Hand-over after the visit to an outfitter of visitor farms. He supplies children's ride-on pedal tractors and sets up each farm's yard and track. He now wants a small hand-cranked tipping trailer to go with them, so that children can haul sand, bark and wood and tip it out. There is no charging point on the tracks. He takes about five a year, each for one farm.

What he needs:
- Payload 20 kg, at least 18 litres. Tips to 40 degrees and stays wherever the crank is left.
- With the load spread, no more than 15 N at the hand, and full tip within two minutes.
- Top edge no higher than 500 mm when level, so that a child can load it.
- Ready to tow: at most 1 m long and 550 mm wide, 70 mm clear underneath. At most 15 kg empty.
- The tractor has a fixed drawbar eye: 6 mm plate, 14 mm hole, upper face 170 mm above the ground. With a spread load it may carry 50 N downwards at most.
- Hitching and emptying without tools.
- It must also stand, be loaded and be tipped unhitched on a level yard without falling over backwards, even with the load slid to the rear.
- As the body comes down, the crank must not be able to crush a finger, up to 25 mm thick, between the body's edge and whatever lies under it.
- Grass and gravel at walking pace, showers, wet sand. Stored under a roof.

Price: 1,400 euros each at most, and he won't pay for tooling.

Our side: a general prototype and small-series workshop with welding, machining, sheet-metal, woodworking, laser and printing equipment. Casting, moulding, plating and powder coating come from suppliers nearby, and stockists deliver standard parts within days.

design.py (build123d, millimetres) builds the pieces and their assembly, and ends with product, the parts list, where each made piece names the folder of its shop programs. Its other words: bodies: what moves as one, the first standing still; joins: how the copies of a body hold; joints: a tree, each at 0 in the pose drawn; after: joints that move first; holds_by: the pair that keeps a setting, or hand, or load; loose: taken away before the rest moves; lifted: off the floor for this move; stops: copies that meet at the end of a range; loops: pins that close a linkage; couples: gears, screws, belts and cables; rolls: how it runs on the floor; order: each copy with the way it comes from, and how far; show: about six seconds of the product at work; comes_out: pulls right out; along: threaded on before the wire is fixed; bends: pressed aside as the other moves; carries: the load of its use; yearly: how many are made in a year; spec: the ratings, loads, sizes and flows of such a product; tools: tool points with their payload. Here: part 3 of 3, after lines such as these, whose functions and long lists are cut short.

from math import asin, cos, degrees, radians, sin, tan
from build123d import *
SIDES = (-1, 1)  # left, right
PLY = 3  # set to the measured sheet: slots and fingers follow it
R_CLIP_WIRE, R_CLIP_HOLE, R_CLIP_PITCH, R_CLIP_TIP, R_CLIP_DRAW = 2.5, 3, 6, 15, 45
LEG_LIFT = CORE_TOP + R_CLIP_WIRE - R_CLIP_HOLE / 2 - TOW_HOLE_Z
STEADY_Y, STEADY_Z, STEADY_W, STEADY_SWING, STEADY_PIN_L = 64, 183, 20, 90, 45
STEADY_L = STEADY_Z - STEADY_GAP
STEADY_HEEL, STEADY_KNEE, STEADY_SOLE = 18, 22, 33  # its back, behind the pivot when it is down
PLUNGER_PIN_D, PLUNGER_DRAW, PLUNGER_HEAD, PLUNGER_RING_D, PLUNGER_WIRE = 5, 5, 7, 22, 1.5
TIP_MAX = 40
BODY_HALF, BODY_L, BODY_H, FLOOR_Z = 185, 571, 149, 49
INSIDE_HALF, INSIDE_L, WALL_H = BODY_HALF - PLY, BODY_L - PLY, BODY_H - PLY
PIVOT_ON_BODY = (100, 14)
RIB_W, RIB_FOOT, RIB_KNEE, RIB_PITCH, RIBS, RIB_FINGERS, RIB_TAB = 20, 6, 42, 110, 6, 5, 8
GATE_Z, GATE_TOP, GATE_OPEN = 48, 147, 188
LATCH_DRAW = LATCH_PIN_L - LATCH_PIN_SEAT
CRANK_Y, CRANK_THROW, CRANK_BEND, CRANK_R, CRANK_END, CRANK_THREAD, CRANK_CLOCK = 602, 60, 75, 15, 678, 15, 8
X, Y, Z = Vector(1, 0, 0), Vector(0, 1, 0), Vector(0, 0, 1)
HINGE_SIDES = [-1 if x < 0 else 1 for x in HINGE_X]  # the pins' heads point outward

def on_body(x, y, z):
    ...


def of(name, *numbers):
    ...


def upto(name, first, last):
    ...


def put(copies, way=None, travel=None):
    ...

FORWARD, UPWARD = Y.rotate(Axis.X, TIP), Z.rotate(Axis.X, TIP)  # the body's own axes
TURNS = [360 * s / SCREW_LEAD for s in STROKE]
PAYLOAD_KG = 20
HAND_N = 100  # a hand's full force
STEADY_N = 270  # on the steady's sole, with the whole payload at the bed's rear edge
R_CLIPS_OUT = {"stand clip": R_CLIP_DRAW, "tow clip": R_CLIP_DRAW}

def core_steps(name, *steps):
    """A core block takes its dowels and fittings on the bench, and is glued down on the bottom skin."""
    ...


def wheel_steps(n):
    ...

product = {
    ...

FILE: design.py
    "stops": [
        {"joint": "crank", "at": TURNS[0], "between": ["Ball socket-1", "Ball post-1"]},
        {"joint": "crank", "at": TURNS[1], "between": ["Slider-1", "Thrust nut-1"]},
        {"joint": "steady", "at": 0, "between": ["Rear steady-1", "Bottom skin-1"]},
        {"joint": "steady", "at": STEADY_SWING, "between": ["Rear steady-1", "Steady bracket-1"]},
        {"joint": "tailgate", "at": 0, "between": ["Tailgate-1", "Rib-1"]},
        {"joint": "tailgate", "at": GATE_OPEN, "between": ["Tailgate-1", "Rear core-1"]},
    ],
    "rolls": {"along": [0, 1, 0], "wheels": [["left wheel", "Tyre-1"], ["right wheel", "Tyre-2"]]},
    "tools": [{"on": "Floor-1", "at": on_body(0, INSIDE_L / 2, FLOOR_Z + PLY), "payload_kg": PAYLOAD_KG}],
    "carries": [{"on": ["Floor-1"], "newtons": 9.81 * PAYLOAD_KG}],
    "order": [
        # the chassis is built up on its bottom skin
        put("Bottom skin-1"), put("Bulkhead-1", Z, 20), put("Rear side-1", -X, 20), put("Rear side-2", X, 20),
        put(of("Front side", 1, 2) + of("Window wall", 1, 2) + of("Nose panel", 1, 2), Z, 20),
        *core_steps("Rear core", put(upto("Insert M4", 5, 8), -Z, 20)), *core_steps("Anchor", put(of("Insert M3", 1, 2), Z, 30)),
        *core_steps("Guide channel", put(upto("Insert M3", 3, 6), Z, 20)), *core_steps("Mid core", put(of("Insert M3", 7, 8), Z, 20)),
        {"group": "nose block", "steps": [put("Nose block-1"), put(of("Insert M8", 1, 2), -Y, 20), put("Leg bush-1", -Z, 50)]},
        *core_steps("Nose core", put("@nose block", Y, 20), put(of("Washer M8", 1, 2), -Y, 20), put(of("Nose bolt", 1, 2), -Y, 70)),
        put(upto("Crush spacer", 1, 4), Z, 80), put("Deck-1", Z, 40),
        # the lead screw is fitted out on the bench and laid in through the deck's slot; for service it comes out the same way
        {"group": "slider", "steps": [put("Slider-1"), put("Lift nut-1", -Z, 35)]},
        {"group": "bearing", "steps": [
            put("Bearing block-1"), put(of("Insert M4", 1, 2), -Y, 20), put(of("Insert M4", 3, 4), -Z, 20),
            put(["Screw bearing outer ring-1", "Screw bearing inner ring-1"], -Y, 20), put("Bearing keeper-1", -Y, 20), put(of("Keeper screw", 1, 2), -Y, 30)]},
        {"group": "lead screw", "steps": [
            put("Crank screw-1"), put("Grip collar-1", Y, 60), put("Grip-1", Y, 60), put("Grip nut-1", Y, 25), put("Shaft bush-1", -Y, 400),
            put("Stop nut-2", -Y, 360), put("Stop nut-1", -Y, 360), put("@slider", -Y, 270), put("Thrust nut-1", -Y, 85), put("Stop sleeve-1", -Y, 75),
            put("@bearing", -Y, 40), put("Thrust locknut-1", -Y, 30)]},
        put("@lead screw", Z, 90), put(of("Washer M4", 1, 2), -Z, 20), put(of("Block screw", 1, 2), -Z, 45), put("Bush cap-1", Z, 20), put(of("Cap screw", 1, 2), Z, 25),
        put(of("Guide strip", 1, 2), Z, 30), put(upto("Strip screw", 1, 6), Z, 30),
        *[step for n, post in enumerate(of("Pivot post", 1, 2) + of("Ball post", 1, 2), 3) for step in (
            {"group": f"post {n - 2}", "steps": [put(post), put(f"Insert M8-{n}", -Z, 20)]}, put(f"@post {n - 2}", Z, 80))],
        put(upto("Post foot", 1, 4), -Z, 20), put(upto("Washer M8", 3, 6), -Z, 20), put(upto("Post bolt", 1, 4), -Z, 50),
        # the steady is pinned in its bracket on the bench, and goes in from below
        {"group": "steady", "steps": [
            put("Steady bracket-1"), put("Insert M8-7", -X, 20), put("Rear steady-1", Y, 50), put("Steady pin-1", X, 50), put(["Plunger body-1", "Plunger pin-1"], -X, 25)]},
        put("@steady", -Z, 50), put(upto("Steady screw", 1, 4), -Z, 30),
        # running gear and leg
        put(upto("Stud", 1, 4), Z, 170), put(upto("Wide washer", 1, 4), Z, 35), put(upto("Stud nut", 1, 4), Z, 35),
        {"group": "axle", "steps": [put("Axle-1"), *[put(copy, k * X, 210) for n, k in enumerate(SIDES, 1) for copy in (f"Axle locknut-{n}", f"Washer M10-{2 * n - 1}")],
                                    *[step for n, k in enumerate(SIDES, 1) for step in (put(f"Wheel sleeve-{n}", k * X, 160), put(f"Axle block-{n}", k * X, 175))]]},
        put("@axle", -Z, 95), put(upto("Wide washer", 5, 8), -Z, 35), put(upto("Stud nut", 5, 8), -Z, 35), *wheel_steps(1), *wheel_steps(2),
        {"group": "leg", "steps": [put("Leg-1"), put("Leg nut-1", Z, 210)]}, put("@leg", Z, 260), put(of("Leg clip", 1, 2), X, R_CLIP_DRAW),
        # links; a second roller keeps the rear pair apart
        put(of("Link", 1, 2), Z, 30), put("Roller-2", Z, 20), put("Anchor pin-1", X, 60), put(of("E-clip", 1, 2), Z, 15),
        put(of("Link", 3, 4), Z, 30), put("Link pin-1", X, 40), put(of("E-clip", 3, 4), Z, 15),
        {"group": "rail", "steps": [put("Lift rail-1"), put("Roller-1", X, 20)]}, put("@rail", UPWARD, 40), put("Link pin-2", X, 40), put(of("E-clip", 5, 6), Z, 15),
        # the pivot blocks go on their posts; the body is glued up on its floor and screwed down on them and on the rail
        *[step for n in (1, 2) for step in ({"group": f"pivot {n}", "steps": [put(f"Pivot block-{n}"), put(f"Pivot nut-{n}", X, 15)]}, put(f"@pivot {n}", UPWARD, 40))],
        put(of("Pivot washer", 1, 2), -X, 15), put(of("Pivot bolt", 1, 2), -X, 78),  # snug only, like the hinge pins
        {"group": "body", "steps": [
            put("Floor-1"), put("Cross member-1", -UPWARD, 20), put(of("Web", 1, 2), -UPWARD, 35), put("Side wall-1", -X, 20), put("Side wall-2", X, 20), put("Front wall-1", FORWARD, 20),
            put(upto("Rib", 1, RIBS), -X, 20), put(upto("Rib", RIBS + 1, 2 * RIBS), X, 20), put("Top rim-1", UPWARD, 20),
            put(of("Cross bracket", 1, 2) + of("Ball socket", 1, 2), -UPWARD, 60), put(upto("Floor screw", 5, 8), UPWARD, 110),
            put(of("Wall screw", 1, 2), -X, 40), put(of("Wall screw", 3, 4), X, 40),
            put("Latch block-1", -X, 30), put("Latch block-2", X, 30), put("Wall screw-5", X, 30), put("Wall screw-6", -X, 30)]},
        put("@body", UPWARD, 80), put(upto("Floor screw", 1, 4) + upto("Floor screw", 9, 12), UPWARD, 110),
        # the tailgate comes with its hinges and latch arms
        *[{"group": f"hinge {n}", "steps": [put(f"Gate leaf-{n}"), put(f"Floor leaf-{n}", X, 45), put(f"Hinge pin-{n}", k * X, 55), put(f"Hinge nut-{n}", -k * X, 15)]} for n, k in enumerate(HINGE_SIDES, 1)],
        {"group": "tailgate", "steps": [
            put("Tailgate-1"), *[put(f"@hinge {n}", -UPWARD, 30) for n in range(1, 5)], put(upto("Leaf screw", 1, 8), -FORWARD, 25), put(upto("Leaf nut", 1, 8), FORWARD, 20),
            put(of("Latch arm", 1, 2), -FORWARD, 30), put(upto("Latch screw", 1, 4), FORWARD, 30), put(upto("Latch nut", 1, 4), -FORWARD, 20)]},
        put("@tailgate", -FORWARD, 50), put(upto("Floor leaf screw", 1, 8), UPWARD, 110), put(upto("Leaf nut", 9, 16), -UPWARD, 20),
        *[step for n in (1, 2) for step in ({"group": f"latch {n}", "steps": [put(f"Latch pin-{n}"), put(f"Latch handle-{n}", UPWARD, 25)]}, put(f"@latch {n}", UPWARD, 65))],
    ],
    "show": [
        {"move": {"crank": TURNS[0]}, "seconds": 0.9},
        {"move": R_CLIPS_OUT, "seconds": 0.2},
        {"move": {"hitch.slide": LEG_LIFT}, "seconds": 0.4},
        {"move": {"stand clip": 0, "tow clip": 0}, "seconds": 0.2},
        {"move": {"roll": 300, "hitch.turn": 60}, "seconds": 0.9},
        {"move": {**R_CLIPS_OUT, "plunger": PLUNGER_DRAW}, "seconds": 0.2},
        {"move": {"hitch.slide": 0, "steady": STEADY_SWING}, "seconds": 0.7},
        {"move": {"stand clip": 0, "tow clip": 0, "plunger": 0}, "seconds": 0.2},
        {"move": {"left latch": LATCH_DRAW + 3, "right latch": LATCH_DRAW + 3}, "seconds": 0.4},
        {"move": {"tailgate": 110}, "seconds": 0.6},
        {"move": {"crank": TURNS[1]}, "seconds": 1.8},
    ],
    "spec": {
        "grams": 12000,
        "work": [{"drive": "crank", "by": "hand", "out": "tip", "travel": TIP_MAX, "newtons": 9.81 * PAYLOAD_KG * (INSIDE_L / 2 - PIVOT_ON_BODY[0])}],  # N mm about the pivot
        "loads": [{"joint": "crank", "newton_metres": HAND_N * CRANK_THROW / 1000},
                  {"on": "Rear steady-1", "newtons": STEADY_N, "way": [0, -1, 0], "at": [0, STEADY_Y + STEADY_L, STEADY_Z - STEADY_KNEE]}],
    },
}
